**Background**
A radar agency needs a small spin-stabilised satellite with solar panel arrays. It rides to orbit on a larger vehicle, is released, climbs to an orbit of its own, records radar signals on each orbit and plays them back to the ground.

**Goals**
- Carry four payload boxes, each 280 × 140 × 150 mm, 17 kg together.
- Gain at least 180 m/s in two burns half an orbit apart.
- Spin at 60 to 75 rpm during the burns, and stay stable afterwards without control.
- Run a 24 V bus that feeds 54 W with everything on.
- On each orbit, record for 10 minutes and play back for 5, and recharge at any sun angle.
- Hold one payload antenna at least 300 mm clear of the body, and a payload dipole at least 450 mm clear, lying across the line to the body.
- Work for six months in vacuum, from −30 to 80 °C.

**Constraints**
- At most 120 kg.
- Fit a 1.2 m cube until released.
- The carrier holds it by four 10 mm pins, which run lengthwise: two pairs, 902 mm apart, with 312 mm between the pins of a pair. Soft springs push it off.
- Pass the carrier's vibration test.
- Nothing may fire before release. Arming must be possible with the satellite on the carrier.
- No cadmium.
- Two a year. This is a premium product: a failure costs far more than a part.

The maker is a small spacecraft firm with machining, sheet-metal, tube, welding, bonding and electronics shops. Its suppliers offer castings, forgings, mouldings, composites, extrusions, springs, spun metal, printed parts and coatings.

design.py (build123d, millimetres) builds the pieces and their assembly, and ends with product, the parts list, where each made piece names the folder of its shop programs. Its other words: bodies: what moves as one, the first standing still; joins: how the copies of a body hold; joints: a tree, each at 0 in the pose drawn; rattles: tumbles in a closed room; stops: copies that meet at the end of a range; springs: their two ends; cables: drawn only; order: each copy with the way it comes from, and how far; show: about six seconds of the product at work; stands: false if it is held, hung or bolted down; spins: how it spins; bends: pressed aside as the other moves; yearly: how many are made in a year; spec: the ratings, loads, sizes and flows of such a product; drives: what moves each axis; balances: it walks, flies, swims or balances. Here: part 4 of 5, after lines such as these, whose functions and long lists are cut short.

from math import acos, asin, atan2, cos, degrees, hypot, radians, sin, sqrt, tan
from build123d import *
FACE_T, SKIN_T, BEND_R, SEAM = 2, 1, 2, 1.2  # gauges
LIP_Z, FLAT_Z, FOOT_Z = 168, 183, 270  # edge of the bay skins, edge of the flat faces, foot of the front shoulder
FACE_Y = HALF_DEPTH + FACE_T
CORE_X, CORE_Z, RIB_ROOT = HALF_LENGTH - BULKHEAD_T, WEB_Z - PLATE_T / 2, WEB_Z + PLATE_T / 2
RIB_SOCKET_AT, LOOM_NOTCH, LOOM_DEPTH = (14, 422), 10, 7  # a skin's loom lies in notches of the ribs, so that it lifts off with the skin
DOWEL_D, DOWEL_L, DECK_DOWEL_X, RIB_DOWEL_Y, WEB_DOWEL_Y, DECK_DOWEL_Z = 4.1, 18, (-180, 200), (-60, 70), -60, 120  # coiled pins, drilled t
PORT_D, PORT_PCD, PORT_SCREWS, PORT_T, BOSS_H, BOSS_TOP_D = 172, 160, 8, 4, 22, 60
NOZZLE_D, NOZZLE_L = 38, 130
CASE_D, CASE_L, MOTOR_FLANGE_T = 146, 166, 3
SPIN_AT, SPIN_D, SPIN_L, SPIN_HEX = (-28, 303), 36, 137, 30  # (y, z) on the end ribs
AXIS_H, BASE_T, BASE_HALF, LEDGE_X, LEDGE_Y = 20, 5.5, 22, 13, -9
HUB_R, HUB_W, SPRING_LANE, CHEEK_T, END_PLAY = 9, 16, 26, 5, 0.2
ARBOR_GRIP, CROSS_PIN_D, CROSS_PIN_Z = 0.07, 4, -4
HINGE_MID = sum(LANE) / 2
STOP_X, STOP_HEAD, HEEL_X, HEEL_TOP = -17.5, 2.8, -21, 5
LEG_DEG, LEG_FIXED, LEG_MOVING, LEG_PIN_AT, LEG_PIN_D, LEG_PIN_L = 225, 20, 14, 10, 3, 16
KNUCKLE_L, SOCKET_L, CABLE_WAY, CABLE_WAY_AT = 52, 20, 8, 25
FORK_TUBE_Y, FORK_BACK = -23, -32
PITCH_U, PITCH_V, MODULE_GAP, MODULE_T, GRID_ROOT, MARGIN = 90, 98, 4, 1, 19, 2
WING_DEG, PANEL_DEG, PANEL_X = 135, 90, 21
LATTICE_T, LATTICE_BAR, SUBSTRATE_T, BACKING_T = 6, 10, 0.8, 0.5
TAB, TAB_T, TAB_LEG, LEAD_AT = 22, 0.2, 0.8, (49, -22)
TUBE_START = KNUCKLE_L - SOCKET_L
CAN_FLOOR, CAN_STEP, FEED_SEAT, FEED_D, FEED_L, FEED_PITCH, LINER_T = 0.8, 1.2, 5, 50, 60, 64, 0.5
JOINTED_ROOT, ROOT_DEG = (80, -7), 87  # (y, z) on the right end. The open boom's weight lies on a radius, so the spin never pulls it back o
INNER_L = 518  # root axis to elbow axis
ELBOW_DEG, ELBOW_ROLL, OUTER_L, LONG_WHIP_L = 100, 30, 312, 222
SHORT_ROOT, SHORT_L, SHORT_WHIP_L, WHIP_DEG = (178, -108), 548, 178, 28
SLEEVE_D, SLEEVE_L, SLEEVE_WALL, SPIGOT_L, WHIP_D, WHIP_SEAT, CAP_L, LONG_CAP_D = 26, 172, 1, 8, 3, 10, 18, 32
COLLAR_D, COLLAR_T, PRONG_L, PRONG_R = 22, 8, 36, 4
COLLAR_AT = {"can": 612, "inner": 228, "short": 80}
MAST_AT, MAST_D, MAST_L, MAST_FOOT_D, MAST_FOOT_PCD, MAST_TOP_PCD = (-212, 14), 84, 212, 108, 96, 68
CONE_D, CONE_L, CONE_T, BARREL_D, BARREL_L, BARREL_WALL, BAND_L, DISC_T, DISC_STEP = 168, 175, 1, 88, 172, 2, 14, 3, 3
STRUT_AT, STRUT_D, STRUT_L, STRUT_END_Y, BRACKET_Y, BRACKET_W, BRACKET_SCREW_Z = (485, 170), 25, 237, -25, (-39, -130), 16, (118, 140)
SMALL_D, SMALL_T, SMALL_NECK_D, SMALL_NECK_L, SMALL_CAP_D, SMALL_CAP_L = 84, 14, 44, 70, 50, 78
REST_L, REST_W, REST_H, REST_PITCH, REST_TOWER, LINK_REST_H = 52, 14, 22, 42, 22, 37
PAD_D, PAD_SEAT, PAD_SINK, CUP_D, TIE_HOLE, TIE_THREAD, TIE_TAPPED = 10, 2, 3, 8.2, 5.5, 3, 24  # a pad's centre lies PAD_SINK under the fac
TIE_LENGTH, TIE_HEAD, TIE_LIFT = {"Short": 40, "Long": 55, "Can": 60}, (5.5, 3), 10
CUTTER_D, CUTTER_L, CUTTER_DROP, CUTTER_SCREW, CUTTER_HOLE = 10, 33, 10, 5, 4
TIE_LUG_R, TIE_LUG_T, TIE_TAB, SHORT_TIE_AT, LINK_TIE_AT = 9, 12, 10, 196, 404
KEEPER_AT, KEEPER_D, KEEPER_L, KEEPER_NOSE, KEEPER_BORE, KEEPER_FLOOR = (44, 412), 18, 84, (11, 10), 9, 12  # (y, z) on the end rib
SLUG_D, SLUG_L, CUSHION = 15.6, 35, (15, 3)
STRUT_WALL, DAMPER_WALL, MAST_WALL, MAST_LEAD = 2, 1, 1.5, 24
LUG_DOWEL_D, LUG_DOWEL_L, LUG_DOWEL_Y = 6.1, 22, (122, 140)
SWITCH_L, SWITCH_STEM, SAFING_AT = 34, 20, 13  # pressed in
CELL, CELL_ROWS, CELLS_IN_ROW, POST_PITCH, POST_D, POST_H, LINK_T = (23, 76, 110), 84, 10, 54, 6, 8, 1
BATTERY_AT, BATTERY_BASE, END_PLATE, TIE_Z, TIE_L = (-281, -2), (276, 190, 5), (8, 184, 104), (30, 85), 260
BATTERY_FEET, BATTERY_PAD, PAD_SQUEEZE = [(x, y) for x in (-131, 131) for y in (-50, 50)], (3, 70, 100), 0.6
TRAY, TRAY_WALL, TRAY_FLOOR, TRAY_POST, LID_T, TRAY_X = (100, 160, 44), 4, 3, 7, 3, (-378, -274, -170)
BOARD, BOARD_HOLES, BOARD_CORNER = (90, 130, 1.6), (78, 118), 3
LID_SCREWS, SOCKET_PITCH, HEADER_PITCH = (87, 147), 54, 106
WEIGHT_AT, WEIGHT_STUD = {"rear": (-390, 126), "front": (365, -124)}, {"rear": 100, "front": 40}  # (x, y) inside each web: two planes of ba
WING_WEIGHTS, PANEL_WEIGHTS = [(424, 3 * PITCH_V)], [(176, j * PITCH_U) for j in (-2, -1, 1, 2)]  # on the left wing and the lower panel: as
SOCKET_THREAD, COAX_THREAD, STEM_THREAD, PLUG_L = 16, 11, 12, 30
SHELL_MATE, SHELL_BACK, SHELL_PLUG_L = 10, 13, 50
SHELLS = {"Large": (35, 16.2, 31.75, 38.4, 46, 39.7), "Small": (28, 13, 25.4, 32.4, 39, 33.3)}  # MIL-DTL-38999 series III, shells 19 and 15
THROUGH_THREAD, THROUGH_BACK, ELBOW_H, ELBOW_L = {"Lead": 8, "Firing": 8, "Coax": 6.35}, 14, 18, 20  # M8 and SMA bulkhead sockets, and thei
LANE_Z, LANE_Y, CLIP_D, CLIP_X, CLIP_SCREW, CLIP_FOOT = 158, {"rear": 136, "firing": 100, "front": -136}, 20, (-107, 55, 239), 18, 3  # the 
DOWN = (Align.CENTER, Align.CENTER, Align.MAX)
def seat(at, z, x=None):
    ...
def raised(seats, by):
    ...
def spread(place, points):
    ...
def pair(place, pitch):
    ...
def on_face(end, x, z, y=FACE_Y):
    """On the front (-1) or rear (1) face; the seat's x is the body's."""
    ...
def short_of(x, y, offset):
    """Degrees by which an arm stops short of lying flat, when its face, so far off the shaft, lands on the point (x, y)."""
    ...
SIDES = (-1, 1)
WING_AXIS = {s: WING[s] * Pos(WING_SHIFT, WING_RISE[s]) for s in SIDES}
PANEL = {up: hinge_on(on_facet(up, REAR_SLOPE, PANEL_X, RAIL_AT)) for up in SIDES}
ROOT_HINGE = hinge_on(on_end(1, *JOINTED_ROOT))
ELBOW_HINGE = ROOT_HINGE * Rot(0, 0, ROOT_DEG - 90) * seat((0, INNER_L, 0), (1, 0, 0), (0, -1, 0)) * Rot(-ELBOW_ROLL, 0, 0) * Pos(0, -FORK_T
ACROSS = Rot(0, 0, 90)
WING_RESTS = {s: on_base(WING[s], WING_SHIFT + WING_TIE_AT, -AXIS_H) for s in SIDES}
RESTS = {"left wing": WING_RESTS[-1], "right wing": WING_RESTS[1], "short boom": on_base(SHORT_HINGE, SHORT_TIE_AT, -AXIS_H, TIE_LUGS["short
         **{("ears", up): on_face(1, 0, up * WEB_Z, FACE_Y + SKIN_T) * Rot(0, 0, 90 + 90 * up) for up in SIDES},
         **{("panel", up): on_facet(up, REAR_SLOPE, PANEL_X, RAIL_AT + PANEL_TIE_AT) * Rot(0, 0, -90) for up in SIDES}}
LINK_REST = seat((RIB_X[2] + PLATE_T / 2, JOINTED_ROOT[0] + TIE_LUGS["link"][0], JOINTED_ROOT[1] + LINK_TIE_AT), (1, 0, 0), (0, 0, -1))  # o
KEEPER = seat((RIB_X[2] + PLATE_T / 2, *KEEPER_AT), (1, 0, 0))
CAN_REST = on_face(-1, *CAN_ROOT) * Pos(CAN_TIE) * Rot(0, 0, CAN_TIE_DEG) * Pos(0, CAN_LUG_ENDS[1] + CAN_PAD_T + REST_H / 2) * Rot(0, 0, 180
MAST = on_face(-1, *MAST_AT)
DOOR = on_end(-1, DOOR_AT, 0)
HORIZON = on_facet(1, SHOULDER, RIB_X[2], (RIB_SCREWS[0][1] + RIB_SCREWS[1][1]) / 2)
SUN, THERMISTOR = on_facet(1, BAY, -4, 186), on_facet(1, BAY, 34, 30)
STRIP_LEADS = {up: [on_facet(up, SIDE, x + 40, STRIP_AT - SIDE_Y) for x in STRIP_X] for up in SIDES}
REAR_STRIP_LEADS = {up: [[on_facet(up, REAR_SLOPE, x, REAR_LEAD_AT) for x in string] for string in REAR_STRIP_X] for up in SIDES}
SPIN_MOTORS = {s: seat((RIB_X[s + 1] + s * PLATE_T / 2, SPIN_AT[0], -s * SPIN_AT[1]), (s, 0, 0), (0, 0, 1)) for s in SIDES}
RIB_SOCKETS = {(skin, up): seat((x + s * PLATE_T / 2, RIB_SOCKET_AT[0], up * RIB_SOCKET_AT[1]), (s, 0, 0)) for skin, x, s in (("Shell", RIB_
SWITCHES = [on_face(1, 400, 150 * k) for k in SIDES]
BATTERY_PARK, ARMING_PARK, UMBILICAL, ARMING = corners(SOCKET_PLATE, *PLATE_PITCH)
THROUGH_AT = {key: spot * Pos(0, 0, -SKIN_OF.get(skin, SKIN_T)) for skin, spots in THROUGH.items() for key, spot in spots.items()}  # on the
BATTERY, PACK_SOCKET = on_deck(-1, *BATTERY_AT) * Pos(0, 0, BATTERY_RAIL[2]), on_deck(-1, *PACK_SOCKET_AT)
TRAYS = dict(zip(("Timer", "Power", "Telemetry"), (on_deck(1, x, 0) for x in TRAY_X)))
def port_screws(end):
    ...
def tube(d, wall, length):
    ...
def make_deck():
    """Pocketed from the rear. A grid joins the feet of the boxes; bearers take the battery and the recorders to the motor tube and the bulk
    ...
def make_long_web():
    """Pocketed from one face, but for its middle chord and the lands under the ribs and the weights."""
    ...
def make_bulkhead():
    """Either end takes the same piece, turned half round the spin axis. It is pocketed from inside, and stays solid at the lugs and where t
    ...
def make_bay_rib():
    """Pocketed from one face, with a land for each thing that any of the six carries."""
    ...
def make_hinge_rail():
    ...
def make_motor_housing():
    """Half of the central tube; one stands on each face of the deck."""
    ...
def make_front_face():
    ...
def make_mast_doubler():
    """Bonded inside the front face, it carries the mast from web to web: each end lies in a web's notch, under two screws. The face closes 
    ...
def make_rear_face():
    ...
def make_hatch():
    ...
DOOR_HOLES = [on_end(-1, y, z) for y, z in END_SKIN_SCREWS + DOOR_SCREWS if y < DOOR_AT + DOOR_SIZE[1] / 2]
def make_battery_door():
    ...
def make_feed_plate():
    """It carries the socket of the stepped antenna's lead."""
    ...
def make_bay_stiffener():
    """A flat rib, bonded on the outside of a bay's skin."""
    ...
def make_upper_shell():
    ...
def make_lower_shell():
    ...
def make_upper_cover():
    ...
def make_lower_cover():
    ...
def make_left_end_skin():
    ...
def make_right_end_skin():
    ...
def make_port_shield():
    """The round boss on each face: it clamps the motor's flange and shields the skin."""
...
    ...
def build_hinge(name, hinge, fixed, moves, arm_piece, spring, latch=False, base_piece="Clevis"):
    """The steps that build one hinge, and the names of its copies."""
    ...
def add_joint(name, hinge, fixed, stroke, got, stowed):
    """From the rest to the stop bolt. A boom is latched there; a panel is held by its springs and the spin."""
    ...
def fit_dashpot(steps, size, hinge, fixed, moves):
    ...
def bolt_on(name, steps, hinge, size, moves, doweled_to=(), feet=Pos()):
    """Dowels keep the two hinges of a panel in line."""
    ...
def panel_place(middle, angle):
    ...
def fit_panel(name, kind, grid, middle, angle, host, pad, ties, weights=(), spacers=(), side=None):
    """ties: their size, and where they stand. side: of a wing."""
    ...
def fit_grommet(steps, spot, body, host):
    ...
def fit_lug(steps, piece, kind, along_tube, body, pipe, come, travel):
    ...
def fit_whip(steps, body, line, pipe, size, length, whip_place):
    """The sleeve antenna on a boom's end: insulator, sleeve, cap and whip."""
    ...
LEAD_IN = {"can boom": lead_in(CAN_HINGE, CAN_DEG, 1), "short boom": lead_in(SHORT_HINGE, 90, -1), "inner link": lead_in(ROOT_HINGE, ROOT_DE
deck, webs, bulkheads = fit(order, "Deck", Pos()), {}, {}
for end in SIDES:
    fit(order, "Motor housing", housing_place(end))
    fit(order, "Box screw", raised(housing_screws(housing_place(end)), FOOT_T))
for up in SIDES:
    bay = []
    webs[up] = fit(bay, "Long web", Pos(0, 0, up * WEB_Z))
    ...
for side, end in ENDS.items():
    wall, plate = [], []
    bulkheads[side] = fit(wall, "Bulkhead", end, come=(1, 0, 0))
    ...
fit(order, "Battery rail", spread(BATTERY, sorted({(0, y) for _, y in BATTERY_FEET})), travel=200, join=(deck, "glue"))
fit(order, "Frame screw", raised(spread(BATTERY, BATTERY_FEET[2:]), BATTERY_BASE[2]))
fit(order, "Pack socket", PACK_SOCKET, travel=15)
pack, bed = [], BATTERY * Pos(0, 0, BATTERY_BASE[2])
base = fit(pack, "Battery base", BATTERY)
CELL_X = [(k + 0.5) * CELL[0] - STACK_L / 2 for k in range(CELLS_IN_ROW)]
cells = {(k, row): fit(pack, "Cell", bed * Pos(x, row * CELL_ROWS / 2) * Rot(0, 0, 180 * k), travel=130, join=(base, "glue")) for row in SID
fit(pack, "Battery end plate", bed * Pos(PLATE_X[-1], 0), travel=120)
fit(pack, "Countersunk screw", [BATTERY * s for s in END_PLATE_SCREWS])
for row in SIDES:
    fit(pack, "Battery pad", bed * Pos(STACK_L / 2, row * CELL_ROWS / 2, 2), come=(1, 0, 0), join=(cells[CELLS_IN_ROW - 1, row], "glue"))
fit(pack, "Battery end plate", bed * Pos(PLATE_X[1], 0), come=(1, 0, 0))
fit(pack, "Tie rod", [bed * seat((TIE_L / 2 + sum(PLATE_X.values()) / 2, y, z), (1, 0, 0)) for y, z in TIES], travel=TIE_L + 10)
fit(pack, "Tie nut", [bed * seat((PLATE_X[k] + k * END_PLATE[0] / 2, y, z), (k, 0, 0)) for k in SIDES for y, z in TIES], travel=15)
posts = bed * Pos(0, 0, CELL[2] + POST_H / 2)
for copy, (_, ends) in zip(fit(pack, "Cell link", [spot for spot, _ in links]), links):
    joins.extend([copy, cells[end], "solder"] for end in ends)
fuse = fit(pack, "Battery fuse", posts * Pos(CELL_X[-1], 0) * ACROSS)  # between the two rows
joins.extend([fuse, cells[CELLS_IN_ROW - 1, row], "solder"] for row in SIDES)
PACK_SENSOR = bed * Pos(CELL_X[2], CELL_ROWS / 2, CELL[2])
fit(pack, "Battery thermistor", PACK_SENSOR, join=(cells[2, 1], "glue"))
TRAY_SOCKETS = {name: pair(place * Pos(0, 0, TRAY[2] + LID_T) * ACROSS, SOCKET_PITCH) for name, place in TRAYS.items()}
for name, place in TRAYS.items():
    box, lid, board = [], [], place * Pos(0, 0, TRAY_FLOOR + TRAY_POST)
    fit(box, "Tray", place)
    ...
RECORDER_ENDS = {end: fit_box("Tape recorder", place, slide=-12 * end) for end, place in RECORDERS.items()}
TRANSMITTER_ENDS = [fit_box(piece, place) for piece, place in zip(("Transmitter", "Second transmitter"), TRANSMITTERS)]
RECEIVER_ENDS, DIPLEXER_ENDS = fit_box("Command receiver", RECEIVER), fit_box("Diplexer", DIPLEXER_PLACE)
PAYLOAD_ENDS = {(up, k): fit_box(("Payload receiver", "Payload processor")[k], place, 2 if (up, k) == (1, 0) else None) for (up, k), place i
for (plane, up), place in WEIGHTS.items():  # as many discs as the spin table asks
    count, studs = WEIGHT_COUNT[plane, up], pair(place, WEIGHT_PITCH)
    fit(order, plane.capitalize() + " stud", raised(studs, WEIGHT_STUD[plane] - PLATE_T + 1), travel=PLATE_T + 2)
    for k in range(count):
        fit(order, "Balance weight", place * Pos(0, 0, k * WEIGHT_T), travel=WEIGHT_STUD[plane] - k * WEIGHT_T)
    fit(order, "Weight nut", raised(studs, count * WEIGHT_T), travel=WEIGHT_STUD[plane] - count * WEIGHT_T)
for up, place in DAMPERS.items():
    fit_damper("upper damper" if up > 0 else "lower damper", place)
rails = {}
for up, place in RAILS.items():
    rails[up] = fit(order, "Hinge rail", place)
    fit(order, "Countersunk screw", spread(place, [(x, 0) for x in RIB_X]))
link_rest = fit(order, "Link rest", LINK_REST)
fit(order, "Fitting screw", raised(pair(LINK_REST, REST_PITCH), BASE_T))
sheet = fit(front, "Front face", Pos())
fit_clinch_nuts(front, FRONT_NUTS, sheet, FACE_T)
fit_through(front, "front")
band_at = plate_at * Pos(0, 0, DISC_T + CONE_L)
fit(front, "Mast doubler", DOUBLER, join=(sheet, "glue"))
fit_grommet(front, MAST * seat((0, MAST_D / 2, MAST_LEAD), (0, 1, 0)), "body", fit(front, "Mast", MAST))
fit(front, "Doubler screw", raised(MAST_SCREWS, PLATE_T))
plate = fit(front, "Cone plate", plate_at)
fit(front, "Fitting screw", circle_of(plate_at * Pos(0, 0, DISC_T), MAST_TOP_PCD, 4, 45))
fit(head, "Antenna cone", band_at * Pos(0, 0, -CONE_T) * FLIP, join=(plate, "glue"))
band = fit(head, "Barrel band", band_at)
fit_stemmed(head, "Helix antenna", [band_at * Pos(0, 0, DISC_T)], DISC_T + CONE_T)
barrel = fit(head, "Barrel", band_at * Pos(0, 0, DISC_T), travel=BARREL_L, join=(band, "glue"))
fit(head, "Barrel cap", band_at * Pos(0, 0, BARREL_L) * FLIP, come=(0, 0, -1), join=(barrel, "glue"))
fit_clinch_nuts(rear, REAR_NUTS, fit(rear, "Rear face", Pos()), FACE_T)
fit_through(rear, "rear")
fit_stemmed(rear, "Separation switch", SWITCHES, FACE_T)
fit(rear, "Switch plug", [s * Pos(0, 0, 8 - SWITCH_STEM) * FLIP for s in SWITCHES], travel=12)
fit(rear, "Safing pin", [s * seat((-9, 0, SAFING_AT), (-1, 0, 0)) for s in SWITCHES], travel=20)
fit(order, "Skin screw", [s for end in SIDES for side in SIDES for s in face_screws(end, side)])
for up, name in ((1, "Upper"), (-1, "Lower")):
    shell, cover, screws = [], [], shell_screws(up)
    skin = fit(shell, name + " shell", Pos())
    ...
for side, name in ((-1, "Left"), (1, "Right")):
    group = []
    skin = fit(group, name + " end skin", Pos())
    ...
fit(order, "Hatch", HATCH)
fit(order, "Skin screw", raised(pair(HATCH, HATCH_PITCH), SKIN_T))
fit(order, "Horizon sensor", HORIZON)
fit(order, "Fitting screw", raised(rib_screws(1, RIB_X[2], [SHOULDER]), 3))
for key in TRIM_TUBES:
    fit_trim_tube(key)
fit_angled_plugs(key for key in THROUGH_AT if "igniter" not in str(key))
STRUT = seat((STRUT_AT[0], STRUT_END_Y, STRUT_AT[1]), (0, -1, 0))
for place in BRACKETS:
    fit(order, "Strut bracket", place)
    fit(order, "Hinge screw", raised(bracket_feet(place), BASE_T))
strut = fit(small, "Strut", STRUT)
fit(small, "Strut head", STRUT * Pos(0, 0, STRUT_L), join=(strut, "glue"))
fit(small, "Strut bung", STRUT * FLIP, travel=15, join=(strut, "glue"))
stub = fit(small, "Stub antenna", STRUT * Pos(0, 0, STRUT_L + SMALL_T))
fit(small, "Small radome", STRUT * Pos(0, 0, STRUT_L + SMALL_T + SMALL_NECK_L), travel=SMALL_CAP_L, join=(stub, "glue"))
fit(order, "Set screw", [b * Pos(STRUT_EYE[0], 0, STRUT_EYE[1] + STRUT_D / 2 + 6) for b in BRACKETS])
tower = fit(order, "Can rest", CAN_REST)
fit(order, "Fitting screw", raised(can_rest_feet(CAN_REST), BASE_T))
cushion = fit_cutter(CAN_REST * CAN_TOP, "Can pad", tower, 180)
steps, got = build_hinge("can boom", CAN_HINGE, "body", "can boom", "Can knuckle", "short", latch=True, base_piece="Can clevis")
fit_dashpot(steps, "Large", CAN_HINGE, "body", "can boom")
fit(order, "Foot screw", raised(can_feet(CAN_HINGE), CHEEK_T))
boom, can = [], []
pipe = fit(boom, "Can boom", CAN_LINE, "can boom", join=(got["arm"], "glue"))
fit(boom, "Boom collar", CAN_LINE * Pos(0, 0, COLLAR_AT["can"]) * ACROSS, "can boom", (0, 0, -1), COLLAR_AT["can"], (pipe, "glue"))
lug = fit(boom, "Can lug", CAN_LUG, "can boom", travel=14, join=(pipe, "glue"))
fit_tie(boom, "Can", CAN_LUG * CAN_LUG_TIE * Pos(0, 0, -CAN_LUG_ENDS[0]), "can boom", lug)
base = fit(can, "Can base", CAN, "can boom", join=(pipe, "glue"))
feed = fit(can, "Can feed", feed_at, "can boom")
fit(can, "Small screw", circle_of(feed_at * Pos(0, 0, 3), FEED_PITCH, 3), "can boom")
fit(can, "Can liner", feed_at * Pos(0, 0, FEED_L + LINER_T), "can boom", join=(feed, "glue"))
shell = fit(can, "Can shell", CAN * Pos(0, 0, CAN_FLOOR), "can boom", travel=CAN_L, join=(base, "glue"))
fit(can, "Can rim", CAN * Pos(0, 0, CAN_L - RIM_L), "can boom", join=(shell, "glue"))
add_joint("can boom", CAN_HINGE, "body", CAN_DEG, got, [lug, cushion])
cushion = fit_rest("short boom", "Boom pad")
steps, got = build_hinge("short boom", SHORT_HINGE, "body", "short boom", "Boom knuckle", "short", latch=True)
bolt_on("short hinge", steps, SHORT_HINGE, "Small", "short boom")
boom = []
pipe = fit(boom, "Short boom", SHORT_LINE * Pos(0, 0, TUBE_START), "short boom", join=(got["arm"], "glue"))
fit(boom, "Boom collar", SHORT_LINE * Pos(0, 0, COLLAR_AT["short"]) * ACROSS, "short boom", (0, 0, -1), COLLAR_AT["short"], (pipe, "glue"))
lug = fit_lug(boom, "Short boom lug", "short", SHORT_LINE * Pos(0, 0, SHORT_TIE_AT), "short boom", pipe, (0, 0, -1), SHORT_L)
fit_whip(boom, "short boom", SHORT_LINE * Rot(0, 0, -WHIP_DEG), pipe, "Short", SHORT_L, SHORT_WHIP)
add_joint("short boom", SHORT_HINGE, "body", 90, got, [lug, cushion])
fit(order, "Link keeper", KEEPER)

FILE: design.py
fit(order, "Frame screw", KEEPER * Pos(0, 0, KEEPER_FLOOR), travel=KEEPER_L + 20)
cushion = fit_cutter(LINK_REST * Pos(0, 0, LINK_REST_H), "Boom pad", link_rest)
steps, root = build_hinge("inner link", ROOT_HINGE, "body", "inner link", "Root knuckle", "short", latch=True)
bolt_on("root hinge", steps, ROOT_HINGE, "Large", "inner link")
boom, prong = [], asin(HINGE_MID / PRONG_L)
ELBOW_TILT = short_of(INNER_L - COLLAR_AT["inner"] - COLLAR_T, FORK_TUBE_Y + PRONG_L * cos(prong) + PRONG_R, -SLEEVE_D / 2)
pipe = fit(boom, "Inner link", INNER_LINE * Pos(0, 0, TUBE_START), "inner link", join=(root["arm"], "glue"))
collar = fit(boom, "Boom collar", INNER_LINE * Pos(0, 0, COLLAR_AT["inner"]) * Rot(0, 0, degrees(prong) + ELBOW_ROLL - 90), "inner link", (0, 0, -1), COLLAR_AT["inner"], (pipe, "glue"))
lug = fit_lug(boom, "Tie lug", "link", INNER_LINE * Pos(0, 0, LINK_TIE_AT), "inner link", pipe, (0, 0, -1), INNER_L - LINK_TIE_AT + 10)
steps, elbow = build_hinge("outer link", ELBOW_HINGE, "inner link", "outer link", "Elbow knuckle", "short", latch=True, base_piece="Elbow fork")
joins.append([elbow["base"], pipe, "glue"])
fit_dashpot(steps, "Small", ELBOW_HINGE, "inner link", "outer link")
fit_grommet(steps, ELBOW_HINGE * seat((-BASE_HALF, FORK_TUBE_Y, HINGE_MID), (-1, 0, 0)), "inner link", elbow["base"])
outer = fit(steps, "Outer link", OUTER_LINE * Pos(0, 0, TUBE_START), "outer link", join=(elbow["arm"], "glue"))
sleeve = fit_whip(steps, "outer link", OUTER_LINE, outer, "Long", OUTER_L, LONG_WHIP)
mount(boom, "elbow", steps, INNER_LINE)
mount(order, "jointed boom", boom, INNER_LINE)
add_joint("inner link", ROOT_HINGE, "body", ROOT_DEG, root, [lug, cushion])
add_joint("outer link", ELBOW_HINGE, "inner link", ELBOW_DEG - ELBOW_TILT, elbow, [sleeve, collar])

# The small panels fold onto the backs of the bays, the wings over them, the right wing on top. Each has a tie of its own, and two more go through both wings' ears
for up, name in ((1, "upper panel"), (-1, "lower panel")):
    fit_panel(name, "Panel", PANEL_GRID, PANEL[up], PANEL_DEG, rails[up], fit_rest(("panel", up), "Panel pad"), ("Short", PANEL_TIES), PANEL_WEIGHTS * (up < 0))
    fit_rest(("ears", up), "Ear pad", "Hinge screw")
fit_panel("left wing", "Wing", WING_GRID, WING_AXIS[-1], WING_DEG, bulkheads[-1], fit_rest("left wing", "Panel pad"), ("Short", WING_TIES[:1]), WING_WEIGHTS, WING_TIES[1:], side=-1)
fit_panel("right wing", "Wing", WING_GRID, WING_AXIS[1], WING_DEG, bulkheads[1], fit_rest("right wing", "High pad"), ("Long", WING_TIES), side=1)

# The battery goes in through its door when all else is built, and comes out the same way
mount(order, "battery", pack, BATTERY, (-1, 0, 0), 340)
for piece, spots, lift in (("Frame screw", raised(spread(BATTERY, BATTERY_FEET[:2]), BATTERY_BASE[2]), 22), ("Pack plug", [PACK_SOCKET * Pos(0, 0, 6)], 12)):
    order.append({"put": fit([], piece, spots), "path": [[0, -lift, 0], [-80, -lift, 0]]})
fit(order, "Battery door", DOOR)
fit(order, "Skin screw", raised(DOOR_HOLES, SKIN_T))

# All four rockets go in last, from outside, and then their igniters are plugged in. The satellite leaves the works safe: bridges shorted, battery off, both switches pinned.
# On the launcher the safing pins come out, the battery plug takes the cap's place, and then the arming plug takes the safing plug's
for end in SIDES:
    fit(order, "Spin motor", SPIN_MOTORS[end], travel=SPIN_L + 20)
    fit(order, "Main motor", on_face(end, 0, 0), travel=CASE_L + 20)
    fit(order, "Port shield", on_face(end, 0, 0) * Pos(0, 0, MOTOR_FLANGE_T), travel=NOZZLE_L + 10)
    fit(order, "Hinge screw", raised(port_screws(end), MOTOR_FLANGE_T + PORT_T))
fit_angled_plugs(key for key in THROUGH_AT if "igniter" in str(key))

# ---- Harness
# 24 V bus, 10 A peak: twenty 16 Ah cells with a 20 A fuse between their rows, on a plug behind their door. Their plus lead goes through the umbilical socket, where the battery
#   plug closes it or a ground lead charges it. Wings, panels and six strings of strips charge them through blocking diodes with 1.1 A at most. A shunt on the power board shorts
#   the arrays above a limit that the battery's thermistor sets: 28.7 V at 20 C, 31 V at -30 C, and 31.5 V with the pack unplugged.
#   The cells are nickel-metal hydride of a wide-temperature grade: the arrays' whole current is C/15 for them, and the limit 1.44 V a cell at 20 C and 1.38 V at 80 C.
# Loads: the command receiver and the telemetry (2 W) are always on. The programmer on the telemetry board switches payloads (20 W), recorders (16 W) and transmitters (16 W) on
#   the power board; all are off from 22 V until the battery is back at 27 V. On the receiver's RUN line it waits 82 min, less 11 s for each ADVANCE pulse, then records for
#   11.7 min and stops. On its PLAY line it plays back and transmits for 5.8 min, and stops.
# Charge: one such pass an orbit draws a mean of 0.35 A, which takes 0.41 A from the arrays at a recharge ratio of 1.2. Over spin and eclipse, at 80 C and with their shadows,
#   they give 0.57 A with the sun ahead, 0.42 A at the least, near side-on, and 0.67 A from behind.
# 12 V, 0.1 A: from the power board's regulator to the telemetry board and the sun and horizon sensors.
# Firing bus, 24 V: through the arming plug and both separation switches in series to the timer board. With any of them open the timer is dead: the stop circuit.
#   Each of the four igniters and nine cutters has its own lead from the arming socket, where the safing plug shorts it. The arming plug puts it behind its own resistor
#   (2.2 to 5.6 ohm, 1.1 J a pulse): 3 A for 22 ms, with both legs switched on the timer board.
# Data, 50 ohm coaxial: antenna, payload receiver, processor, recorder, transmitter in each of two chains, on 400 and 420 MHz; then diplexer and the short boom's dipole. Can and jointed boom feed the
#   lower chain, the stepped antenna the upper, the small antenna the command receiver. Signal cables carry the housekeeping and the commands to the telemetry board,
#   and its frame and the playback line to recorders and transmitters.
# Each cable is drawn as one strand with all its cores, return and screen included
cables = []
POWER, SIGNAL, COAX = (3, "white plastic"), (3, "#3f6aa8 plastic"), (2, "#c9c2a2 plastic")
FIRING, TRUNK, THIN_POWER, THIN_SIGNAL = (2, "#b8352b plastic"), (6, "#b8352b plastic"), (2, POWER[1]), (2, SIGNAL[1])
LANE_X, DECK_WAY_Z, BAY_Y, BAY_Z = {"rear": (-310, 375), "firing": (-310, 375), "front": (-310, 296)}, 137, 104, (240, 345)
laid = {}


def at(place, *offset):
    return (place * Pos(*offset)).position


def cable(kind, *legs):
    """Legs are (body, corners); each corner is rounded, and the cable loops freely from one leg to the next."""
    d, through = kind[0], []
    for body, path in legs:
        path = [Vector(p) for p in path]
        path = [p for p, before in zip(path, [None] + path) if before is None or (p - before).length > 0.5]
        runs = [b - a for a, b in zip(path, path[1:])]
        marks = [(path[0], runs[0])]
        for k, (corner, a, b) in enumerate(zip(path[1:], runs, runs[1:])):
            if a.get_angle(b) > 2:
                cut = min(4 * d * tan(radians(a.get_angle(b)) / 2) + 1, a.length * (0.48 if k else 0.95), b.length * (0.48 if k < len(runs) - 2 else 0.95))
                marks += [(corner - a.normalized() * cut, a), (corner + b.normalized() * cut, b)]
        through += [[body, point(Pos(p)), [round(v, 4) for v in heading.normalized()]] for p, heading in marks + [(path[-1], runs[-1])]]
    cables.append({"d": d, "finish": kind[1], "through": through})


def slot(lane, up):
    """The next free place in a lane's bundle, from its middle."""
    n = laid[lane, up] = laid.get((lane, up), -1) + 1
    return Vector(0, 1.7 * sqrt(n), 0).rotate(Axis.X, 137.5 * n)


def along(lane, up, x0, x1):
    x0, x1 = (min(max(x, LANE_X[lane][0]), LANE_X[lane][1]) for x in (x0, x1))
    middle = Vector(0, LANE_Y[lane], up * LANE_Z) + slot(lane, up)
    return [middle + Vector(x0, 0, 0), middle + Vector(x1, 0, 0)] * (abs(x1 - x0) > 28)


def stub(end, lane="rear"):
    """From a plug or socket that points along the spin axis, to the level of a lane."""
    return [end, Vector(end.X, LANE_Y[lane], end.Z)]


def run(start, end, lane, up):
    """Two ends, each given from its tip inward, joined along a lane."""
    return start + along(lane, up, start[-1].X, end[-1].X) + end[::-1]


def over_deck(start, end, up, x, lane="rear"):
    """The same from behind the deck, through its window at x, to the front."""
    shift = slot(x, up)
    way = [Vector(x + shift.Y, y, up * DECK_WAY_Z + shift.Z) for y in (BAY_Y - 30, -BAY_Y)]
    before, after = (x + 20 * (1 if p[-1].X > x else -1) for p in (start, end))
    return start + along(lane, up, start[-1].X, before) + way + along("front", up, after, end[-1].X) + end[::-1]


def in_bay(x, up, *rest):
    """An end that lies in a bay: from its tip, behind the payload, to a web's window."""
    return [*map(Vector, rest), *(Vector(x, BAY_Y, up * z) for z in BAY_Z[::-1]), Vector(x, BAY_Y + 14, up * RIB_ROOT)]


def tail(place, back, more):
    return [at(place, 0, 0, -back), at(place, 0, 0, -back - more)]


def inside(key, more=22):
    return tail(THROUGH_AT[key], THROUGH_BACK, more)


def outside(key, more=12):
    return [at(THROUGH_AT[key], ELBOW_L + x, 0, ELBOW_H) for x in (0, more)]


def panel_lead(back):
    return [at(back, *LEAD_AT, -14), at(back, *LEAD_AT, LATTICE_T + SUBSTRATE_T)]


def in_corner(up, *rest):
    """An end that lies beyond the left rib, from its tip to the web's window."""
    return [*rest, *(Vector(-335, 48, up * z) for z in (BAY_Z[0], LANE_Z - 8))]


def to_rib(skin, up):
    """The harness's end at the back of a rib's socket."""
    back = tail(RIB_SOCKETS[skin, up], 10, 16)
    return in_bay(110, up, *back, (back[1].X, 40, up * 370)) if skin == "Shell" else in_corner(up, *back)


def service_loop(skin, up):
    """From a skin's plug, the slack that lets the skin be laid aside."""
    place = RIB_SOCKETS[skin, up]
    tip, far = at(place, 0, 0, 6 + PLUG_L), at(place, 0, 0, 230)
    return [tip, far, Vector(far.X, 60, up * 390)]


def boom_leg(body, *rest):
    """In through a knuckle's grommet, and on along the tube."""
    return body, [at(LEAD_IN[body], 0, 0, 10), at(LEAD_IN[body], 0, 0, -HUB_W / 2), *rest]


(TIMER_OUT, TIMER_IN), (POWER_IN, POWER_OUT), (DATA_IN, DATA_OUT) = ([stub(at(s, 0, 0, SHELL_MATE + SHELL_PLUG_L)) for s in sockets] for sockets in TRAY_SOCKETS.values())
TO_ARMING, TO_UMBILICAL = (tail(socket, SHELL_BACK, 34) for socket in (ARMING, UMBILICAL))
TO_SWITCH = [tail(switch, SWITCH_STEM - 8 + PLUG_L, 20) for switch in SWITCHES]

for name, place in TRAYS.items():  # pigtails from each socket to its header
    for socket, header in zip(TRAY_SOCKETS[name], pair(place * Pos(0, 0, TRAY_FLOOR + TRAY_POST + BOARD[2]) * ACROSS, HEADER_PITCH)):
        cable(THIN_POWER, ("body", tail(socket, SHELL_BACK, 10) + tail(header, 0, -12)[::-1]))

# Battery, and the firing bus
TO_PACK, FROM_PACK = tail(PACK_SOCKET, -6 - PLUG_L, -104), tail(PACK_SOCKET, 10, 56) + stub(at(PACK_SOCKET, 100, 0, -66))
for row in SIDES:
    cable(POWER, ("body", tail(posts * Pos(CELL_X[0], row * (CELL_ROWS - POST_PITCH) / 2), -POST_H / 2, -12) + TO_PACK[::-1]))
cable(THIN_SIGNAL, ("body", tail(PACK_SENSOR, -3, -14) + TO_PACK[::-1]))
cable(POWER, ("body", FROM_PACK + POWER_IN[::-1]))
cable(POWER, ("body", run(FROM_PACK, TO_UMBILICAL, "rear", 1)))
cable(POWER, ("body", run(TO_UMBILICAL, POWER_IN, "rear", -1)))
cable(POWER, ("body", POWER_OUT + DATA_OUT[::-1]))
cable(POWER, ("body", run(POWER_OUT, TO_ARMING, "firing", -1)))
cable(POWER, ("body", TO_ARMING + TO_SWITCH[0][::-1]))
cable(POWER, ("body", TO_SWITCH[0] + TO_SWITCH[1][::-1]))
cable(POWER, ("body", run(TO_SWITCH[1], TIMER_IN, "firing", 1)))
cable(TRUNK, ("body", run(TIMER_OUT + [TIMER_OUT[1] + Vector(65, 0, 20)], TO_ARMING, "firing", 1)))

# Recorders, radios and payloads
for kind, source, monitor in ((POWER, POWER_OUT, POWER_OUT), (SIGNAL, DATA_OUT, DATA_IN)):
    cable(kind, ("body", run(source, stub(RECORDER_ENDS[1][0]), "rear", 1)))
    cable(kind, ("body", run(monitor, stub(RECEIVER_ENDS[0]), "rear", -1)))
    for ends, up in ((RECORDER_ENDS[-1], -1), (TRANSMITTER_ENDS[0], 1), (TRANSMITTER_ENDS[1], 1)):
        cable(kind, ("body", over_deck(source, stub(ends[0], "front"), up, -20)))
    for (up, k), ends in PAYLOAD_ENDS.items():
        cable(kind, ("body", over_deck(monitor, stub(ends[0], "front"), up, -20 if k else -220)))

# Solar arrays
for side, name in ((-1, "left wing"), (1, "right wing")):
    middle, lead, back = WING_AXIS[side], inside(("wing", side)), panel_place(WING_AXIS[side], WING_DEG)
    cable(POWER, ("body", run(POWER_IN, lead, "rear", 1) if side > 0 else POWER_IN + lead[::-1]))
    cable(THIN_POWER, ("body", outside(("wing", side), 8) + [at(middle, *p) for p in ((34, -4, 41), (0, 0, 41), (0, 0, 33))]),  # it crosses along the hinge's axis
          (name, [at(middle, 0, 0, z) for z in (30, -LEAD_AT[1])] + panel_lead(back)))
    cable(THIN_POWER, (name, panel_lead(back)[::-1] + [at(back, GRID_ROOT + PITCH_U + 8, LEAD_AT[1], z) for z in (-14, -BACKING_T - MODULE_T)]))
for up, name in ((1, "upper panel"), (-1, "lower panel")):
    middle, key = PANEL[up], ("panel", up)
    cable(POWER, ("body", run(POWER_IN, in_bay(THROUGH_AT[key].position.X + 20, up, *inside(key)), "rear", up)))
    cable(POWER, ("body", outside(key) + [at(middle, 0, 0, up * 80), at(middle, 0, 0, up * 40 - LEAD_AT[1])]), (name, panel_lead(panel_place(middle, PANEL_DEG))))
    for skin, strings in (("Shell", [STRIP_LEADS[up]]), ("Cover", REAR_STRIP_LEADS[up])):
        cable(THIN_POWER, ("body", run(POWER_IN, to_rib(skin, up), "rear", up)))
        for leads in strings:
            for first, second in zip(leads, leads[1:]):
                cable(THIN_POWER, ("body", tail(first, 0, LOOM_DEPTH) + tail(second, 0, LOOM_DEPTH)[::-1]))
            start = tail(leads[0], 0, 24) if leads is strings[0] else tail(leads[0], 0, LOOM_DEPTH) + [at(strings[0][-1], 0, 0, -LOOM_DEPTH)]  # the far string's lead passes the middle rib in its notch
            cable(THIN_POWER, ("body", service_loop(skin, up) + start[::-1]))

# Igniters and cutters, each from the arming socket
CUTTERS = {"can cutter": CAN_REST * CAN_TOP * Rot(0, 0, 180), "link cutter": LINK_REST * Pos(0, 0, LINK_REST_H), "short cutter": RESTS["short boom"] * Pos(0, 0, REST_H)}
for k in SIDES:
    CUTTERS.update({(name + " cutter", k): rest * Pos(0, 0, REST_H) for name, rest in (("wing", WING_RESTS[k]), ("ear", RESTS["ears", k]), ("panel", RESTS["panel", k]))})
    key, motor = ("spin igniter", k), SPIN_MOTORS[k]
    lead = inside(key, 34)
    cable(FIRING, ("body", run(TO_ARMING, in_corner(1, *lead) if k < 0 else lead + [Vector(lead[1].X, BAY_Y, lead[1].Z)] + in_bay(345, -1)[1:], "firing", -k)))
    cable(FIRING, ("body", outside(key) + [at(motor, 0, 0, SPIN_L + 14) + Vector(0, 30, 12 * k), at(motor, 0, 0, SPIN_L + 14), at(motor, 0, 0, SPIN_L - 24)]))
    key = ("panel cutter", k)
    cable(FIRING, ("body", run(TO_ARMING, inside(key, 6) + in_bay(PANEL_X, k)[1:], "firing", k)))
for key in ("rear igniter", *((name, k) for name in ("wing cutter", "ear cutter") for k in SIDES)):
    cable(FIRING, ("body", run(TO_ARMING, inside(key, 40), "firing", 1 if THROUGH_AT[key].position.Z > 0 else -1)))
for key in ("front igniter", "can cutter", "short cutter"):
    cable(FIRING, ("body", over_deck(TO_ARMING, inside(key), 1, -70, "firing")))
cable(FIRING, ("body", run(TO_ARMING, in_bay(345, 1, *inside("link cutter", 28)), "firing", 1)))

for key, top in CUTTERS.items():
    cable(FIRING, ("body", outside(key) + [at(top, 20, -84, -CUTTER_DROP)] * (key == "short cutter") + tail(top * CUTTER, -CUTTER_L, -12)[::-1]))
for key in ("front igniter", "rear igniter"):
    reach = hypot(THROUGH_AT[key].position.X, THROUGH_AT[key].position.Z)
    cable(FIRING, ("body", outside(key) + [at(THROUGH_AT[key], reach - r, 0, 38) for r in (45, NOZZLE_D / 2 - 4)]))

# Sensors
cable(THIN_SIGNAL, ("body", run(DATA_IN, to_rib("Shell", 1), "rear", 1)))
cable(THIN_SIGNAL, ("body", service_loop("Shell", 1) + [Vector(-60, 30, 400)] + tail(SUN, 10, 24)[::-1]))
cable(THIN_SIGNAL, ("body", service_loop("Shell", 1) + [Vector(10, -36, 350), Vector(10, -52, 318)] + tail(THERMISTOR, 10, 10)[::-1]))
cable(THIN_SIGNAL, ("body", over_deck(DATA_IN, inside("horizon", 8) + [Vector(270, -120, 205)], 1, -20)))
cable(THIN_SIGNAL, ("body", outside("horizon") + [at(HORIZON, 8, y, 9) for y in (30, 18)]))

# The two chains of data, and the antennas' feeds
for up, transmitter, port in zip(SIDES, TRANSMITTER_ENDS, DIPLEXER_ENDS):
    receiver, processor, recorder = PAYLOAD_ENDS[up, 0], PAYLOAD_ENDS[up, 1], RECORDER_ENDS[up]
    video, playback = stub(processor[2], "front"), stub(transmitter[1], "front")
    cable(COAX, ("body", run(stub(receiver[3], "front"), stub(processor[1], "front"), "front", up)))
    if up < 0:
        cable(COAX, ("body", run(video, stub(recorder[1], "front"), "front", up)))
        cable(COAX, ("body", stub(recorder[2], "front") + playback[::-1]))
    else:
        cable(COAX, ("body", over_deck(stub(recorder[1]), video, up, 20)))
        cable(COAX, ("body", over_deck(stub(recorder[2]), playback, up, 20)))
    cable(COAX, ("body", stub(transmitter[2], "front") + stub(port, "front")[::-1]))
cable(COAX, ("body", [DIPLEXER_ENDS[2], DIPLEXER_ENDS[2] - Vector(0, 20, 0)] + inside("short feed")[::-1]))
cable(COAX, ("body", outside("short feed")), boom_leg("short boom", at(SHORT_LINE, 0, 0, SHORT_L - WHIP_SEAT - WHIP_D / 2)))
cable(COAX, ("body", run(stub(PAYLOAD_ENDS[-1, 0][1], "front"), inside("can feed"), "front", -1)))
cable(COAX, ("body", outside("can feed", 4)),
      boom_leg("can boom", *(at(CAN_LINE, *(bend @ (k / 4))) for bend in neck_path().order_edges()[1::2] for k in range(5)), at(CAN, 0, 0, FEED_SEAT + SOCKET_L)))
TO_END = {key: inside(key, 30) + [Vector(inside(key, 30)[1].X, LANE_Y["front"], inside(key)[0].Z)] for key in ("link feed", "strut feed")}
cable(COAX, ("body", run(stub(PAYLOAD_ENDS[-1, 0][2], "front"), TO_END["link feed"], "front", -1)))
cable(COAX, ("body", outside("link feed") + [at(ROOT_HINGE, -8, 0, -44)]),
      boom_leg("inner link", at(INNER_LINE, 0, 0, INNER_L + BASE_HALF + 12), at(ELBOW_HINGE, -BASE_HALF - 12, 0, -26), at(ELBOW_HINGE, -8, 0, -30)),
      boom_leg("outer link", at(OUTER_LINE, 0, 0, OUTER_L - WHIP_SEAT)))
cable(COAX, ("body", over_deck(stub(RECEIVER_ENDS[1]), TO_END["strut feed"], -1, 20)))
cable(COAX, ("body", outside("strut feed", 16) + [at(STRUT, 0, 0, -22), at(STRUT, 0, 0, STRUT_L + SMALL_T - 10)]))
end = PAYLOAD_ENDS[1, 0][1]
cable(COAX, ("body", [end, end - Vector(0, 20, 0), Vector(end.X, -66, 262)] + inside("mast feed", 12)[::-1]))
cable(COAX, ("body", outside("mast feed") + [(MAST_AT[0] - 12, -FACE_Y - 12, FLAT_Z + 6), at(MAST, 0, 80, MAST_LEAD), at(MAST, 0, 0, MAST_LEAD), at(band_at, 0, 0, DISC_T - 10)]))


def copies(piece, shape):
    return [place * shape for place in places[piece]]


if __name__ == "__main__":
    assembly = Compound(children=[
        *copies("Deck", make_deck()),  # Deck
        *copies("Long web", make_long_web()),  # Long web
        *copies("Bulkhead", make_bulkhead()),  # Bulkhead
        *copies("Bay rib", make_bay_rib()),  # Bay rib
        *copies("Hinge rail", make_hinge_rail()),  # Hinge rail
        *copies("Motor housing", make_motor_housing()),  # Motor housing
        *copies("Front face", make_front_face()),  # Front face
        *copies("Rear face", make_rear_face()),  # Rear face
        *copies("Hatch", make_hatch()),  # Hatch
        *copies("Battery door", make_battery_door()),  # Battery door
        *copies("Feed plate", make_feed_plate()),  # Feed plate
        *copies("Bay stiffener", make_bay_stiffener()),  # Bay stiffener
        *copies("Upper shell", make_upper_shell()),  # Upper shell
        *copies("Lower shell", make_lower_shell()),  # Lower shell
        *copies("Upper cover", make_upper_cover()),  # Upper cover
        *copies("Lower cover", make_lower_cover()),  # Lower cover
        *copies("Left end skin", make_left_end_skin()),  # Left end skin
        *copies("Right end skin", make_right_end_skin()),  # Right end skin
        *copies("Port shield", make_port_shield()),  # Port shield
        *copies("Clevis", make_clevis()),  # Clevis
        *copies("Left wing clevis", make_left_wing_clevis()),  # Left wing clevis
        *copies("Right wing clevis", make_right_wing_clevis()),  # Right wing clevis
        *copies("Can clevis", make_can_clevis()),  # Can clevis
        *copies("Elbow fork", make_elbow_fork()),  # Elbow fork
        *copies("Bush", make_bush()),  # Bush
        *copies("Hinge shaft", make_hinge_shaft()),  # Hinge shaft
        *copies("Spring arbor", make_spring_arbor()),  # Spring arbor
        *copies("Short stroke spring", make_short_stroke_spring()),  # Short stroke spring
        *copies("Long stroke spring", make_long_stroke_spring()),  # Long stroke spring
        *copies("Boom knuckle", make_boom_knuckle()),  # Boom knuckle
        *copies("Root knuckle", make_root_knuckle()),  # Root knuckle
        *copies("Elbow knuckle", make_elbow_knuckle()),  # Elbow knuckle
        *copies("Can knuckle", make_can_knuckle()),  # Can knuckle
        *copies("Wing arm", make_wing_arm()),  # Wing arm
        *copies("Panel arm", make_panel_arm()),  # Panel arm
        *copies("Latch leaf", make_latch_leaf()),  # Latch leaf
        *copies("Latch pin", make_latch_pin()),  # Latch pin
        *copies("Wing lattice", make_wing_lattice()),  # Wing lattice
        *copies("Wing substrate", make_wing_substrate()),  # Wing substrate
        *copies("Wing backing", make_wing_backing()),  # Wing backing
        *copies("Panel lattice", make_panel_lattice()),  # Panel lattice
        *copies("Panel substrate", make_panel_substrate()),  # Panel substrate
        *copies("Cross tab", make_cross_tab()),  # Cross tab
        *copies("Edge tab", make_edge_tab()),  # Edge tab
        *copies("Can boom", make_can_boom()),  # Can boom
        *copies("Can base", make_can_base()),  # Can base
        *copies("Can shell", make_can_shell()),  # Can shell
        *copies("Can rim", make_can_rim()),  # Can rim
        *copies("Can liner", make_can_liner()),  # Can liner
        *copies("Inner link", make_inner_link()),  # Inner link
        *copies("Outer link", make_outer_link()),  # Outer link
        *copies("Short boom", make_short_boom()),  # Short boom
        *copies("Antenna sleeve", make_antenna_sleeve()),  # Antenna sleeve
        *copies("Sleeve insulator", make_sleeve_insulator()),  # Sleeve insulator
        *copies("Sleeve ferrule", make_sleeve_ferrule()),  # Sleeve ferrule
        *copies("Long whip cap", make_long_whip_cap()),  # Long whip cap
        *copies("Short whip cap", make_short_whip_cap()),  # Short whip cap
        *copies("Long whip", make_long_whip()),  # Long whip
        *copies("Short whip", make_short_whip()),  # Short whip
        *copies("Boom collar", make_boom_collar()),  # Boom collar
        *copies("Mast", make_mast()),  # Mast
        *copies("Mast doubler", make_mast_doubler()),  # Mast doubler
        *copies("Cone plate", make_cone_plate()),  # Cone plate
        *copies("Antenna cone", make_antenna_cone()),  # Antenna cone
        *copies("Barrel band", make_barrel_band()),  # Barrel band
        *copies("Barrel", make_barrel()),  # Barrel
        *copies("Barrel cap", make_barrel_cap()),  # Barrel cap
        *copies("Strut", make_strut()),  # Strut
        *copies("Strut bracket", make_strut_bracket()),  # Strut bracket
        *copies("Strut head", make_strut_head()),  # Strut head
        *copies("Small radome", make_small_radome()),  # Small radome
        *copies("Rest", make_rest()),  # Rest
        *copies("Link rest", make_link_rest()),  # Link rest
        *copies("Can rest", make_can_rest()),  # Can rest
        *copies("Boom pad", make_boom_pad()),  # Boom pad
        *copies("Ear pad", make_ear_pad()),  # Ear pad
        *copies("Panel pad", make_panel_pad()),  # Panel pad
        *copies("High pad", make_high_pad()),  # High pad
        *copies("Link keeper", make_link_keeper()),  # Link keeper
        *copies("Can pad", make_can_pad()),  # Can pad
        *copies("Tie lug", make_tie_lug()),  # Tie lug
        *copies("Short boom lug", make_short_boom_lug()),  # Short boom lug
        *copies("Can lug", make_can_lug()),  # Can lug
        *copies("Tie catcher", make_tie_catcher()),  # Tie catcher
        *copies("Tie spring", make_tie_spring()),  # Tie spring
        *copies("Damper tube", make_damper_tube()),  # Damper tube
        *copies("Damper cap", make_damper_cap()),  # Damper cap
        *copies("Damper block", make_damper_block()),  # Damper block
        *copies("Trim tube", make_trim_tube()),  # Trim tube
        *copies("Trim slug", make_trim_slug()),  # Trim slug
        *copies("Trim blank", make_trim_slug()),  # Trim blank
        *copies("Separation lug", make_separation_lug()),  # Separation lug
        *copies("Balance weight", make_balance_weight()),  # Balance weight
        *copies("Thin weight", make_thin_weight()),  # Thin weight
        *copies("Battery base", make_battery_base()),  # Battery base
        *copies("Battery rail", make_battery_rail()),  # Battery rail
        *copies("Battery end plate", make_battery_end_plate()),  # Battery end plate
        *copies("Cell link", make_cell_link()),  # Cell link
        *copies("Tray", make_tray()),  # Tray
        *copies("Tray lid", make_tray_lid()),  # Tray lid
        *copies("Socket plate", make_socket_plate()),  # Socket plate
        *copies("Power board", make_power_board()),  # Power board
        *copies("Timer board", make_timer_board()),  # Timer board
        *copies("Telemetry board", make_telemetry_board()),  # Telemetry board
        *copies("Frame screw, thread lock", screw(5, 20, 8.5, 5)),  # Frame screw, thread lock
        *copies("Box screw, thread lock", screw(5, 12, 8.5, 5)),  # Box screw, thread lock
        *copies("Hinge screw, thread lock", screw(4, 16, 7, 4)),  # Hinge screw, thread lock
        *copies("Foot screw, thread lock", screw(4, 12, 7, 4)),  # Foot screw, thread lock
        *copies("Weight screw, thread lock", screw(4, 14, 7, 4)),  # Weight screw, thread lock
        *copies("Lug screw, thread lock", screw(6, 20, 10, 6)),  # Lug screw, thread lock
        *copies("Panel screw, thread lock", screw(4, 20, 7, 4)),  # Panel screw, thread lock
        *copies("Skin screw, thread lock", screw(4, 10, 7.6, 2.2, "button")),  # Skin screw, thread lock
        *copies("Fitting screw, thread lock", screw(4, 12, 7.6, 2.2, "button")),  # Fitting screw, thread lock
        *copies("Doubler screw, thread lock", screw(4, 25, 7.6, 2.2, "button")),  # Doubler screw, thread lock
        *copies("Small screw, thread lock", screw(3, 8, 5.7, 1.65, "button")),  # Small screw, thread lock
        *copies("Leaf screw, thread lock", screw(3, 6, 5.7, 1.65, "button")),  # Leaf screw, thread lock
        *copies("Countersunk screw, thread lock", screw(4, 16, 9, 2.5, "countersunk")),  # Countersunk screw, thread lock
        *copies("Stop bolt, thread lock", screw(4, 8, 7, STOP_HEAD, "hexagon")),  # Stop bolt, thread lock
        *copies("Set screw, thread lock", rod(5, 6, DOWN)),  # Set screw, thread lock
        *copies("Lock screw, thread lock", make_lock_screw()),  # Lock screw, thread lock
        *copies("Fill screw, thread lock", screw(4, 6, 8, 3.1)),  # Fill screw, thread lock
        *copies("Short launch tie", screw(TIE_THREAD, TIE_LENGTH["Short"], *TIE_HEAD)),  # Short launch tie
        *copies("Long launch tie", screw(TIE_THREAD, TIE_LENGTH["Long"], *TIE_HEAD)),  # Long launch tie
        *copies("Can launch tie", screw(TIE_THREAD, TIE_LENGTH["Can"], *TIE_HEAD)),  # Can launch tie
        *copies("Safing pin", screw(3, 16, 5.5, 3)),  # Safing pin
        *copies("Clinch nut", make_clinch_nut()),  # Clinch nut
        *copies("Jam nut, thread lock", nut(12, 18, 6)),  # Jam nut, thread lock
        *copies("Tie rod", rod(5, TIE_L, DOWN)),  # Tie rod
        *copies("Tie nut, thread lock", nut(5, 8, 4.7)),  # Tie nut, thread lock
        *copies("Rear stud, thread lock", rod(4, WEIGHT_STUD["rear"], DOWN)),  # Rear stud, thread lock
        *copies("Front stud, thread lock", rod(4, WEIGHT_STUD["front"], DOWN)),  # Front stud, thread lock
        *copies("Weight nut, thread lock", nut(4, 7, 3.2)),  # Weight nut, thread lock
        *copies("Spring pin", rod(LEG_PIN_D, LEG_PIN_L)),  # Spring pin
        *copies("Damper ball", make_damper_ball()),  # Damper ball
        *copies("Trim cushion", rod(*CUSHION, DOWN)),  # Trim cushion
        *copies("Cross pin", tube(CROSS_PIN_D, 0.8, 2 * HUB_R)),  # Cross pin
        *copies("Dowel", coiled_pin(DOWEL_D, DOWEL_L)),  # Dowel
        *copies("Lug dowel", coiled_pin(LUG_DOWEL_D, LUG_DOWEL_L)),  # Lug dowel
        *copies("Large damper case", dashpot_case("Large")),  # Large damper case
        *copies("Large damper rotor", make_dashpot_rotor()),  # Large damper rotor
        *copies("Small damper case", dashpot_case("Small")),  # Small damper case
        *copies("Small damper rotor", make_dashpot_rotor()),  # Small damper rotor
        *copies("Battery fuse", strap(CELL_ROWS - POST_PITCH)),  # Battery fuse
        *copies("Left-hand module", make_solar_module()),  # Left-hand module
        *copies("Right-hand module", make_solar_module()),  # Right-hand module
        *copies("Solar strip", make_solar_strip()),  # Solar strip
        *copies("Main motor", make_main_motor()),  # Main motor
        *copies("Spin motor", make_spin_motor()),  # Spin motor
        *copies("Wire cutter", make_wire_cutter()),  # Wire cutter
        *copies("Cell", make_cell()),  # Cell
        *copies("Battery pad", make_battery_pad()),  # Battery pad
        *copies("Battery thermistor", rod(8, 3)),  # Battery thermistor
        *copies("Tape recorder", equipment(*BOXES["Tape recorder"])),  # Tape recorder
        *copies("Transmitter", equipment(*BOXES["Transmitter"])),  # Transmitter
        *copies("Second transmitter", equipment(*BOXES["Second transmitter"])),  # Second transmitter
        *copies("Command receiver", equipment(*BOXES["Command receiver"])),  # Command receiver
        *copies("Diplexer", equipment(*BOXES["Diplexer"])),  # Diplexer
        *copies("Payload receiver", equipment(*BOXES["Payload receiver"])),  # Payload receiver
        *copies("Payload processor", equipment(*BOXES["Payload processor"])),  # Payload processor
        *copies("Harness plug", plug(SOCKET_THREAD, PLUG_L)),  # Harness plug
        *copies("Coax plug", plug(COAX_THREAD, PLUG_L)),  # Coax plug
        *copies("Coax load", plug(COAX_THREAD, 22)),  # Coax load
        *copies("Large timer plug", shell_plug("Large")),  # Large timer plug
        *copies("Small timer plug", shell_plug("Small")),  # Small timer plug
        *copies("Large power plug", shell_plug("Large")),  # Large power plug
        *copies("Small power plug", shell_plug("Small")),  # Small power plug
        *copies("Large telemetry plug", shell_plug("Large")),  # Large telemetry plug
        *copies("Small telemetry plug", shell_plug("Small")),  # Small telemetry plug
        *copies("Safing plug", shell_plug("Large", 36)),  # Safing plug
        *copies("Battery plug", shell_plug("Small", 36)),  # Battery plug
        *copies("Arming plug", shell_plug("Large", 46)),  # Arming plug
        *copies("Socket cap", shell_plug("Small", 32)),  # Socket cap
        *copies("Large timer socket", panel_socket("Large")),  # Large timer socket
        *copies("Small timer socket", panel_socket("Small")),  # Small timer socket
        *copies("Large power socket", panel_socket("Large")),  # Large power socket
        *copies("Small power socket", panel_socket("Small")),  # Small power socket
        *copies("Large telemetry socket", panel_socket("Large")),  # Large telemetry socket
        *copies("Small telemetry socket", panel_socket("Small")),  # Small telemetry socket
        *copies("Arming socket", panel_socket("Large")),  # Arming socket
        *copies("Umbilical socket", panel_socket("Small")),  # Umbilical socket
        *copies("Large socket nut", panel_nut("Large")),  # Large socket nut
        *copies("Small socket nut", panel_nut("Small")),  # Small socket nut
        *copies("Shell socket", make_screwed_socket()),  # Shell socket
        *copies("Shell plug", plug(STEM_THREAD, PLUG_L)),  # Shell plug
        *copies("Cover socket", make_screwed_socket()),  # Cover socket
        *copies("Cover plug", plug(STEM_THREAD, PLUG_L)),  # Cover plug
        *copies("Pack socket", make_screwed_socket()),  # Pack socket
        *copies("Pack plug", plug(STEM_THREAD, PLUG_L)),  # Pack plug
        *copies("Switch plug", plug(STEM_THREAD, PLUG_L)),  # Switch plug
        *copies("Lead socket", through_socket("Lead")),  # Lead socket
        *copies("Lead socket nut", nut(8, 13, 4)),  # Lead socket nut
        *copies("Angled lead plug", angled_plug("Lead")),  # Angled lead plug
        *copies("Firing socket", through_socket("Firing")),  # Firing socket
        *copies("Angled firing plug", angled_plug("Firing")),  # Angled firing plug
        *copies("Coax socket", through_socket("Coax")),  # Coax socket
        *copies("Coax socket nut", nut(THROUGH_THREAD["Coax"], 9, 2)),  # Coax socket nut
        *copies("Angled coax plug", angled_plug("Coax")),  # Angled coax plug
        *copies("Harness clip", make_harness_clip()),  # Harness clip
        *copies("Grommet", grommet(CABLE_WAY, 2.5)),  # Grommet
        *copies("Skin grommet", grommet(CABLE_WAY, SKIN_T, 4)),  # Skin grommet
        *copies("Strut bung", grommet(STRUT_D - 2 * STRUT_WALL, 8)),  # Strut bung
        *copies("Separation switch", make_separation_switch()),  # Separation switch
        *copies("Sun sensor", stemmed((19, 0), (19, 12), (14, 20), (9, 20), (8, 18))),  # Sun sensor
        *copies("Temperature sensor", stemmed((10, 0), (10, 8), (5, 12))),  # Temperature sensor
        *copies("Horizon sensor", make_horizon_sensor()),  # Horizon sensor

        *copies("Helix antenna", stemmed((36, 0), (36, 3), (20, 3), (20, 150))),  # Helix antenna
        *copies("Stub antenna", stemmed((SMALL_NECK_D / 2, 0), (SMALL_NECK_D / 2, SMALL_NECK_L), (5, SMALL_NECK_L), (5, SMALL_NECK_L + 60))),  # Stub antenna
        *copies("Can feed", make_can_feed()),  # Can feed
    ])


def made(name, material, finish, **more):
    return {name: {"folder": name.lower().replace(" ", "_"), "material": material, "finish": finish, **more}}


def thread(d, start, end, male=True, pitch=1, place=Pos()):
    return {"male": male, "d": d, "pitch": pitch, "from": list((place * Pos(0, 0, start)).position), "to": list((place * Pos(0, 0, end)).position)}


def unit(name, finish, material, grams, threads=()):
    return {"bought": name, "finish": finish, "material": material, "grams": grams, "threads": list(threads)}


def box_unit(piece, name, finish, grams):
    return {piece: unit(name, finish, "aluminium", grams, [thread(d, 10, 2, pitch=FINE[d], place=place) for place, d in BOXES[piece][1]])}


ALLOY, SHEET, STAINLESS, LAMINATE = "aluminium 6061-T6", "aluminium 5052-H32", "stainless steel 303", "phenolic laminate"
BARE, MIRROR, STEEL, SILVER = "aluminium", "polished aluminium", "stainless steel", "silver"
WHITE, TAN, GOLD, OLIVE, DRAB, RED = "#f4f3e6 paint", "#77734f paint", "gold", "#6b7058 paint", "#5c6045 paint", "#c0281e paint"
LARGE_DAMPER, SMALL_DAMPER = "viscous rotary damper 28 x 60, 15 N m, 15 N m s, 140 degrees", "viscous rotary damper 20 x 38, 3 N m, 3 N m s, 140 degrees"
INSERTS, TRAY_KEYS = {"Large": "shell 19, 66 ways, 5 A", "Small": "shell 15, 37 ways, 5 A"}, {"timer": "A", "power": "B", "telemetry": "C"}
FINE = {SOCKET_THREAD: 0.75, STEM_THREAD: 1, COAX_THREAD: 0.907, THROUGH_THREAD["Lead"]: 1, THROUGH_THREAD["Coax"]: 0.706}  # pitches of the M16, M12, TNC, M8 and SMA couplings
COUPLING = {d: [thread(d, 0, 8, male=False, pitch=FINE[d])] for d in (SOCKET_THREAD, STEM_THREAD, COAX_THREAD)}
THROUGH_STEM, THROUGH_RING = ({kind: [thread(d, start, 13, male, FINE[d])] for kind, d in THROUGH_THREAD.items()} for start, male in ((0, True), (7, False)))
STEM = [thread(STEM_THREAD, 0, -10)]
STOWED = {joint["name"]: joint["range"][0] for joint in joints}
RELEASES = [("right wing",), ("left wing", "can boom", "inner link", "outer link"), ("upper panel", "lower panel", "short boom")]  # as the timer cuts their ties; the inner link frees the outer


def shell_unit(kind, shell, key, what, finish=DRAB, grams=55):
    """A D38999 plug, cap or socket. No two pairs have both the same shell and the same keys."""
    d, _, coupling = SHELLS[shell][:3]
    ring = [thread(coupling, 0, SHELL_MATE, male=False, pitch=2.54)] if kind != 24 else [thread(d, 7, 0), thread(coupling, 2 * SHELL_MATE, SHELL_MATE, pitch=2.54)]
    return unit(f"{what}, D38999/{kind} {INSERTS[shell]}" + f", keyed {key}" * bool(key), finish, "aluminium", round(grams * d / SHELLS["Large"][0]), ring)


def screwed_pair(name, coding):
    return {name + " socket": unit(f"keyed socket M12 x 1, {coding}", STEEL, "brass", 14, STEM + [thread(STEM_THREAD, 14, 6)]),
            name + " plug": unit(f"keyed plug M12 x 1, {coding}", DRAB, "aluminium", 14, COUPLING[STEM_THREAD])}


product = {
    "name": "Spin-stabilised subsatellite",
    "yearly": 2,
    "pieces": {
        **made("Deck", ALLOY, BARE),
        **made("Long web", ALLOY, BARE),
        **made("Bulkhead", ALLOY, BARE),
        **made("Bay rib", ALLOY, BARE),
        **made("Hinge rail", ALLOY, BARE),
        **made("Motor housing", ALLOY, BARE),
        **made("Front face", SHEET, MIRROR),
        **made("Rear face", SHEET, MIRROR),
        **made("Hatch", SHEET, WHITE),
        **made("Battery door", SHEET, WHITE),
        **made("Upper shell", SHEET, WHITE),
        **made("Lower shell", SHEET, WHITE),
        **made("Upper cover", SHEET, WHITE),
        **made("Lower cover", SHEET, WHITE),
        **made("Left end skin", SHEET, WHITE),
        **made("Right end skin", SHEET, MIRROR),
        **made("Port shield", ALLOY, MIRROR),
        **made("Clevis", ALLOY, GOLD),
        **made("Left wing clevis", ALLOY, GOLD),
        **made("Right wing clevis", ALLOY, GOLD),
        **made("Can clevis", ALLOY, GOLD),
        **made("Elbow fork", ALLOY, BARE),
        **made("Bush", "phosphor bronze", "bronze"),
        **made("Hinge shaft", "stainless steel 420", STEEL),
        **made("Spring arbor", "acetal (POM)", "white plastic"),
        **made("Short stroke spring", "spring steel", STEEL, flexible=True),
        **made("Long stroke spring", "spring steel", STEEL, flexible=True),
        **made("Boom knuckle", ALLOY, BARE),
        **made("Root knuckle", ALLOY, BARE),
        **made("Elbow knuckle", ALLOY, BARE),
        **made("Can knuckle", ALLOY, BARE),
        **made("Wing arm", ALLOY, GOLD),
        **made("Panel arm", ALLOY, GOLD),
        **made("Latch leaf", "stainless spring steel 301", STEEL, flexible=True),
        **made("Latch pin", "stainless steel 420", STEEL),
        **made("Wing lattice", ALLOY, BARE),
        **made("Wing substrate", SHEET, TAN),
        **made("Wing backing", SHEET, TAN),
        **made("Panel lattice", ALLOY, BARE),
        **made("Panel substrate", SHEET, TAN),
        **made("Cross tab", "copper", SILVER),
        **made("Edge tab", "copper", SILVER),
        **made("Can boom", ALLOY, WHITE),
        **made("Can base", ALLOY, WHITE),
        **made("Can shell", SHEET, WHITE),
        **made("Can rim", ALLOY, GOLD),
        **made("Can liner", "aluminium 3003-H14", WHITE),
        **made("Inner link", ALLOY, WHITE),
        **made("Outer link", ALLOY, BARE),
        **made("Short boom", ALLOY, WHITE),
        **made("Antenna sleeve", ALLOY, WHITE),
        **made("Sleeve insulator", LAMINATE, WHITE),
        **made("Sleeve ferrule", ALLOY, BARE),
        **made("Long whip cap", LAMINATE, WHITE),
        **made("Short whip cap", LAMINATE, WHITE),
        **made("Long whip", "stainless spring steel 301", STEEL),
